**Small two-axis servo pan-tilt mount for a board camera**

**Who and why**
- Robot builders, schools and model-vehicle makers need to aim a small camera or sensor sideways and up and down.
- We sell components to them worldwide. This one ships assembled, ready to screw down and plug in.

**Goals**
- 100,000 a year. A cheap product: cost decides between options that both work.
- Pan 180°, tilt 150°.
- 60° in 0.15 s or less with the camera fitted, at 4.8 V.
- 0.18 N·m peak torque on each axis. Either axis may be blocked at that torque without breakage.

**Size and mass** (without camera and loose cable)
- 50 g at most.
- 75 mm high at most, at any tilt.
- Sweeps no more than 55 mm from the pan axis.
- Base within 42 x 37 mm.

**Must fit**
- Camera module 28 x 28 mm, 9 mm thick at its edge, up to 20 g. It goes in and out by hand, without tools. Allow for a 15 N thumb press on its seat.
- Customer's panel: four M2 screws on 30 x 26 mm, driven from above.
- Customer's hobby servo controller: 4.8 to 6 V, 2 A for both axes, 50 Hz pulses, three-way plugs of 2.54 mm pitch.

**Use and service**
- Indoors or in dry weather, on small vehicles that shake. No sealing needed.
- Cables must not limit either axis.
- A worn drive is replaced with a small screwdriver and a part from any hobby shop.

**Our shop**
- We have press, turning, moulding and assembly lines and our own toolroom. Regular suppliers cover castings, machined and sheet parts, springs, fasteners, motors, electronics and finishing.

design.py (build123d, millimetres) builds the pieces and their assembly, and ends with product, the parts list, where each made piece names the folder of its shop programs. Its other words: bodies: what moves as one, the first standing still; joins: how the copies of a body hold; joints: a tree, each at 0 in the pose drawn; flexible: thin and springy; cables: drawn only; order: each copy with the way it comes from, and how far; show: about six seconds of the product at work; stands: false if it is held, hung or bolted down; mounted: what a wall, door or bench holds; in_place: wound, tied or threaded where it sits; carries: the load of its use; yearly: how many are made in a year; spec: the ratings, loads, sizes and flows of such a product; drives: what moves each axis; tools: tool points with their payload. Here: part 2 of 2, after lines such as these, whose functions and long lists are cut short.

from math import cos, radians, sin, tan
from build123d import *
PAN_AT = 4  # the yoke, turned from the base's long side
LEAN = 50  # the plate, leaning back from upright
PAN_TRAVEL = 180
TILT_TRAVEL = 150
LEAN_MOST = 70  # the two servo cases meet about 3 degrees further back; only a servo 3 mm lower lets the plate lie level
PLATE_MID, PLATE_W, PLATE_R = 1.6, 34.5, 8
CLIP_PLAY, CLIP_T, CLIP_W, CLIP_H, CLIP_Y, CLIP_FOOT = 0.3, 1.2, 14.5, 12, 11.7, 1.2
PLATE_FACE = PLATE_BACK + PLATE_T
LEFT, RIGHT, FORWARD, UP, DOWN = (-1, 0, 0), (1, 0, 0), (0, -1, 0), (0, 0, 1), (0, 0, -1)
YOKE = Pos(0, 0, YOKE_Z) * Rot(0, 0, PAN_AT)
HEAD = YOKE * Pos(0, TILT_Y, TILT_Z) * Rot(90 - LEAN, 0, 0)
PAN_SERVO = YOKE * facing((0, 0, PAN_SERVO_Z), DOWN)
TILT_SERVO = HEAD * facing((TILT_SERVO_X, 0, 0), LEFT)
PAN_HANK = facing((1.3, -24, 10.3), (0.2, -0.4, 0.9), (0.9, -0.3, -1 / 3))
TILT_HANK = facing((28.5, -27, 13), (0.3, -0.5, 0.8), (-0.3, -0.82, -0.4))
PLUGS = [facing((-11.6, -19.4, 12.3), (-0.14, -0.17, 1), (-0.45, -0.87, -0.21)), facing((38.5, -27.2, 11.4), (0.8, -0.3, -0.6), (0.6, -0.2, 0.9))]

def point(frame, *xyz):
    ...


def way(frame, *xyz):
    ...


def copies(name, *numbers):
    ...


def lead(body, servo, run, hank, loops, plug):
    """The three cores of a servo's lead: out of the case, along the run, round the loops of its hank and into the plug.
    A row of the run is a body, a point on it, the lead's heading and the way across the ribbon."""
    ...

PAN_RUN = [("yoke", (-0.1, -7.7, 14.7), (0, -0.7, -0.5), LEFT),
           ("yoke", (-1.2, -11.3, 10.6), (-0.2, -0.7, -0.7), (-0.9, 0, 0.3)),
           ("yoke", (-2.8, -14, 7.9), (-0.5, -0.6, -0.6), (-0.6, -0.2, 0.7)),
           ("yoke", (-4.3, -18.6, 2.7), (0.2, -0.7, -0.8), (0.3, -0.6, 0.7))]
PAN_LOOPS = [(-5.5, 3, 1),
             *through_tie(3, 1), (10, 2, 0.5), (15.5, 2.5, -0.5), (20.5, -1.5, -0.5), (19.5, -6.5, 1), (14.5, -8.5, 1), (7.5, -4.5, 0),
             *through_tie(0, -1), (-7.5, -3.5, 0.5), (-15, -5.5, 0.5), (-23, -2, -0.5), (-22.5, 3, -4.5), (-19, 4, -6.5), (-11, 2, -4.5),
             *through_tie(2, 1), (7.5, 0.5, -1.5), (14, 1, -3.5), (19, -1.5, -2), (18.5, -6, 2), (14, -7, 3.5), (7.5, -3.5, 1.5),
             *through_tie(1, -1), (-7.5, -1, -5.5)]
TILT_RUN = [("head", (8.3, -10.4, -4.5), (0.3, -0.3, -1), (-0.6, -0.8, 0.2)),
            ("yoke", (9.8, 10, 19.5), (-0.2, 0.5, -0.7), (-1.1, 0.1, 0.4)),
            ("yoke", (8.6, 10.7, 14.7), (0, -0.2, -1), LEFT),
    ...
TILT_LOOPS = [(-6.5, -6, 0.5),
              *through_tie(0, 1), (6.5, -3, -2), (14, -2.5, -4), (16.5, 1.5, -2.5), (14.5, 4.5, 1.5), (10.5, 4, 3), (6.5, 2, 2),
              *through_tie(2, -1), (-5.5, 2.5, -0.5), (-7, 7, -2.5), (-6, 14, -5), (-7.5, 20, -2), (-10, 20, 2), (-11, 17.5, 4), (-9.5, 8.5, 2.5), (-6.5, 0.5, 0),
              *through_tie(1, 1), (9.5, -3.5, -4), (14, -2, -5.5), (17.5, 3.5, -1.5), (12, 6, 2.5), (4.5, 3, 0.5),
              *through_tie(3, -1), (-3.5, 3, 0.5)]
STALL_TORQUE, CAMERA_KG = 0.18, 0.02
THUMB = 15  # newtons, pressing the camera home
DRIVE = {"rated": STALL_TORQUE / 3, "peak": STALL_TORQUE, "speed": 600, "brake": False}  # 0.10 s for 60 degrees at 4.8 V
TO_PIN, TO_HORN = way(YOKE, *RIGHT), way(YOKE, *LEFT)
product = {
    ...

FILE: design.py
    "bodies": {
        "base": ["Base-1", "Cross horn-1", "Servo output-1", "Centre screw-1", *copies("Horn screw", 1, 2, 3, 4)],
        "yoke": ["Yoke horn half-1", "Yoke pin half-1", "Servo case-1", *copies("Servo case screw", 1, 2, 3, 4), *copies("Yoke screw", 1, 2),
                 "Arm horn-1", "Horn screw-5", "Servo output-2", "Centre screw-2"],
        "head": ["Tilt plate-1", "Servo case-2", *copies("Servo case screw", 5, 6, 7, 8), *copies("Spacer", 1, 2), *copies("Tab bolt", 1, 2), *copies("Tab nut", 1, 2)],
    },
    "joins": [*[[half, "Servo case-1", "clamp"] for half in ("Yoke horn half-1", "Yoke pin half-1")],
              *[[seated, "Tilt plate-1", "press"] for seated in (*copies("Spacer", 1, 2), *copies("Tab nut", 1, 2))]],
    "joints": [
        {"name": "pan", "type": "hinge", "on": "base", "moves": "yoke", "at": point(YOKE, 0, 0, 0), "axis": UP, "range": [-PAN_TRAVEL / 2 - PAN_AT, PAN_TRAVEL / 2 - PAN_AT]},
        {"name": "tilt", "type": "hinge", "on": "yoke", "moves": "head", "at": point(HEAD, 0, 0, 0), "axis": TO_PIN, "range": [LEAN - LEAN_MOST, LEAN - LEAN_MOST + TILT_TRAVEL]},
    ],
    # The controller keeps each pulse within its joint's range: 0.55 to 2.45 ms for pan, 0.76 to 2.34 for tilt
    "drives": [
        {"joint": "pan", "by": ["Servo case-1", "Servo output-1"], **DRIVE},
        {"joint": "tilt", "by": ["Servo case-2", "Servo output-2"], **DRIVE},
    ],
    "tools": [{"on": "Tilt plate-1", "at": point(HEAD, PLATE_MID, CLIP_Y, PLATE_FACE + CLIP_H / 2), "payload_kg": CAMERA_KG}],
    # Supply: one rail, 4.8 to 6 V and 2 A, from the user's current-limited servo controller, on the red and brown cores of both plugs.
    # Pan: Plug-1 and its lead reach the board in Servo case-1, whose H-bridge drives the motor (1 A stalled) and which reads the potentiometer.
    # Tilt: Plug-2 and its lead reach a like board in Servo case-2. The orange cores carry the 50 Hz pulses.
    # There is no brake, fan or stop button: cutting the rail stops both drives.
    "cables": [*lead("yoke", PAN_SERVO, PAN_RUN, PAN_HANK, PAN_LOOPS, PLUGS[0]), *lead("head", TILT_SERVO, TILT_RUN, TILT_HANK, TILT_LOOPS, PLUGS[1])],
    "order": [
        {"group": "pan servo", "steps": [
            {"put": ["Servo case-1", "Servo output-1"]},
            {"put": copies("Servo case screw", 1, 2, 3, 4), "from": UP, "travel": 25}]},
        {"group": "tilt servo", "steps": [
            {"put": ["Servo case-2", "Servo output-2"]},
            {"put": copies("Servo case screw", 5, 6, 7, 8), "from": TO_PIN, "travel": 25}]},
        {"group": "foot", "steps": [
            {"put": ["Base-1"]},
            {"put": ["Cross horn-1"], "from": UP, "travel": 12},
            {"put": copies("Horn screw", 1, 2, 3, 4), "from": DOWN, "travel": 10}]},
        {"group": "plate", "steps": [
            {"put": ["Tilt plate-1"]},
            {"put": copies("Spacer", 1, 2), "from": TO_HORN, "travel": 20},
            {"put": copies("Tab nut", 1, 2), "from": TO_PIN, "travel": 20}]},
        {"group": "top", "steps": [
            {"put": ["Yoke horn half-1"]},
            {"put": ["Arm horn-1"], "from": TO_HORN, "travel": 10},
            {"put": ["Horn screw-5"], "from": TO_PIN, "travel": 20},
            # The tilt servo's middle, 1.5 ms, belongs to the upright plate. It goes onto its horn under power, held 50 degrees back from there
            # (0.97 ms) with its case gripped at LEAN, so that its 90 degrees each way cover 70 back and 80 forward with half a tooth to spare
            {"put": ["@tilt servo"], "from": TO_PIN, "travel": 20},
            {"put": ["Centre screw-2"], "from": TO_HORN, "travel": 10},
            {"put": ["@pan servo"], "from": TO_PIN, "travel": 20},
            {"put": ["Yoke pin half-1"], "from": TO_PIN, "travel": 25},
            {"put": copies("Yoke screw", 1, 2), "from": TO_PIN, "travel": 25},
            # The lugs straddle the servo's case, which clocks the plate while its ear slides onto the pin
            {"put": ["@plate"], "path": [way(YOKE, 3, 0, 0), way(HEAD, 0, 0, 30)]},
            # The tilt lead is then looped and slid sideways into its keeper
            {"put": copies("Tab bolt", 1, 2), "from": TO_HORN, "travel": 25}]},
        {"put": ["@foot"]},
        # The pan servo's middle belongs to the yoke lying along the base; it goes on held PAN_AT from there
        {"put": ["@top"], "from": UP, "travel": 15},
        {"put": ["Centre screw-1"], "from": DOWN, "travel": 12},
        {"put": ["Plug-1", *copies("Plug contact", 1, 2, 3)], "from": [-1, -1, 0], "travel": 20},
        {"put": ["Plug-2", *copies("Plug contact", 4, 5, 6)], "from": UP, "travel": 20},
        {"put": copies("Twist tie", 1, 2), "in_place": "tied"},
    ],
    "show": [
        {"move": {"pan": -75}, "seconds": 0.9},
        {"move": {"pan": 0, "tilt": -18}, "seconds": 0.9},
        {"move": {"pan": 75, "tilt": LEAN}, "seconds": 1.2},
        {"move": {"pan": 30}, "seconds": 0.7},
        {"move": {"tilt": 125}, "seconds": 1},
        {"move": {"pan": 0, "tilt": 0}, "seconds": 1.4},
    ],
    "carries": [{"on": ["Tilt plate-1"], "newtons": 10 * CAMERA_KG}],
    # Empty, it stands on a slope of 13 degrees in every pose. A camera swung forward would tip it, so in use four M2 screws hold the base down;
    # with the yoke panned aside, a driver reaches the rear two upright and the front two leaning 5 degrees
    "stands": False,
    "mounted": ["Base-1"],
    "spec": {"grams": 41, "volts": 5,
             "loads": [*[{"joint": joint, "newton_metres": STALL_TORQUE} for joint in ("pan", "tilt")],
                       {"on": "Tilt plate-1", "newtons": THUMB, "way": way(HEAD, *DOWN), "at": point(HEAD, PLATE_MID, CLIP_Y, PLATE_FACE)}]},
}
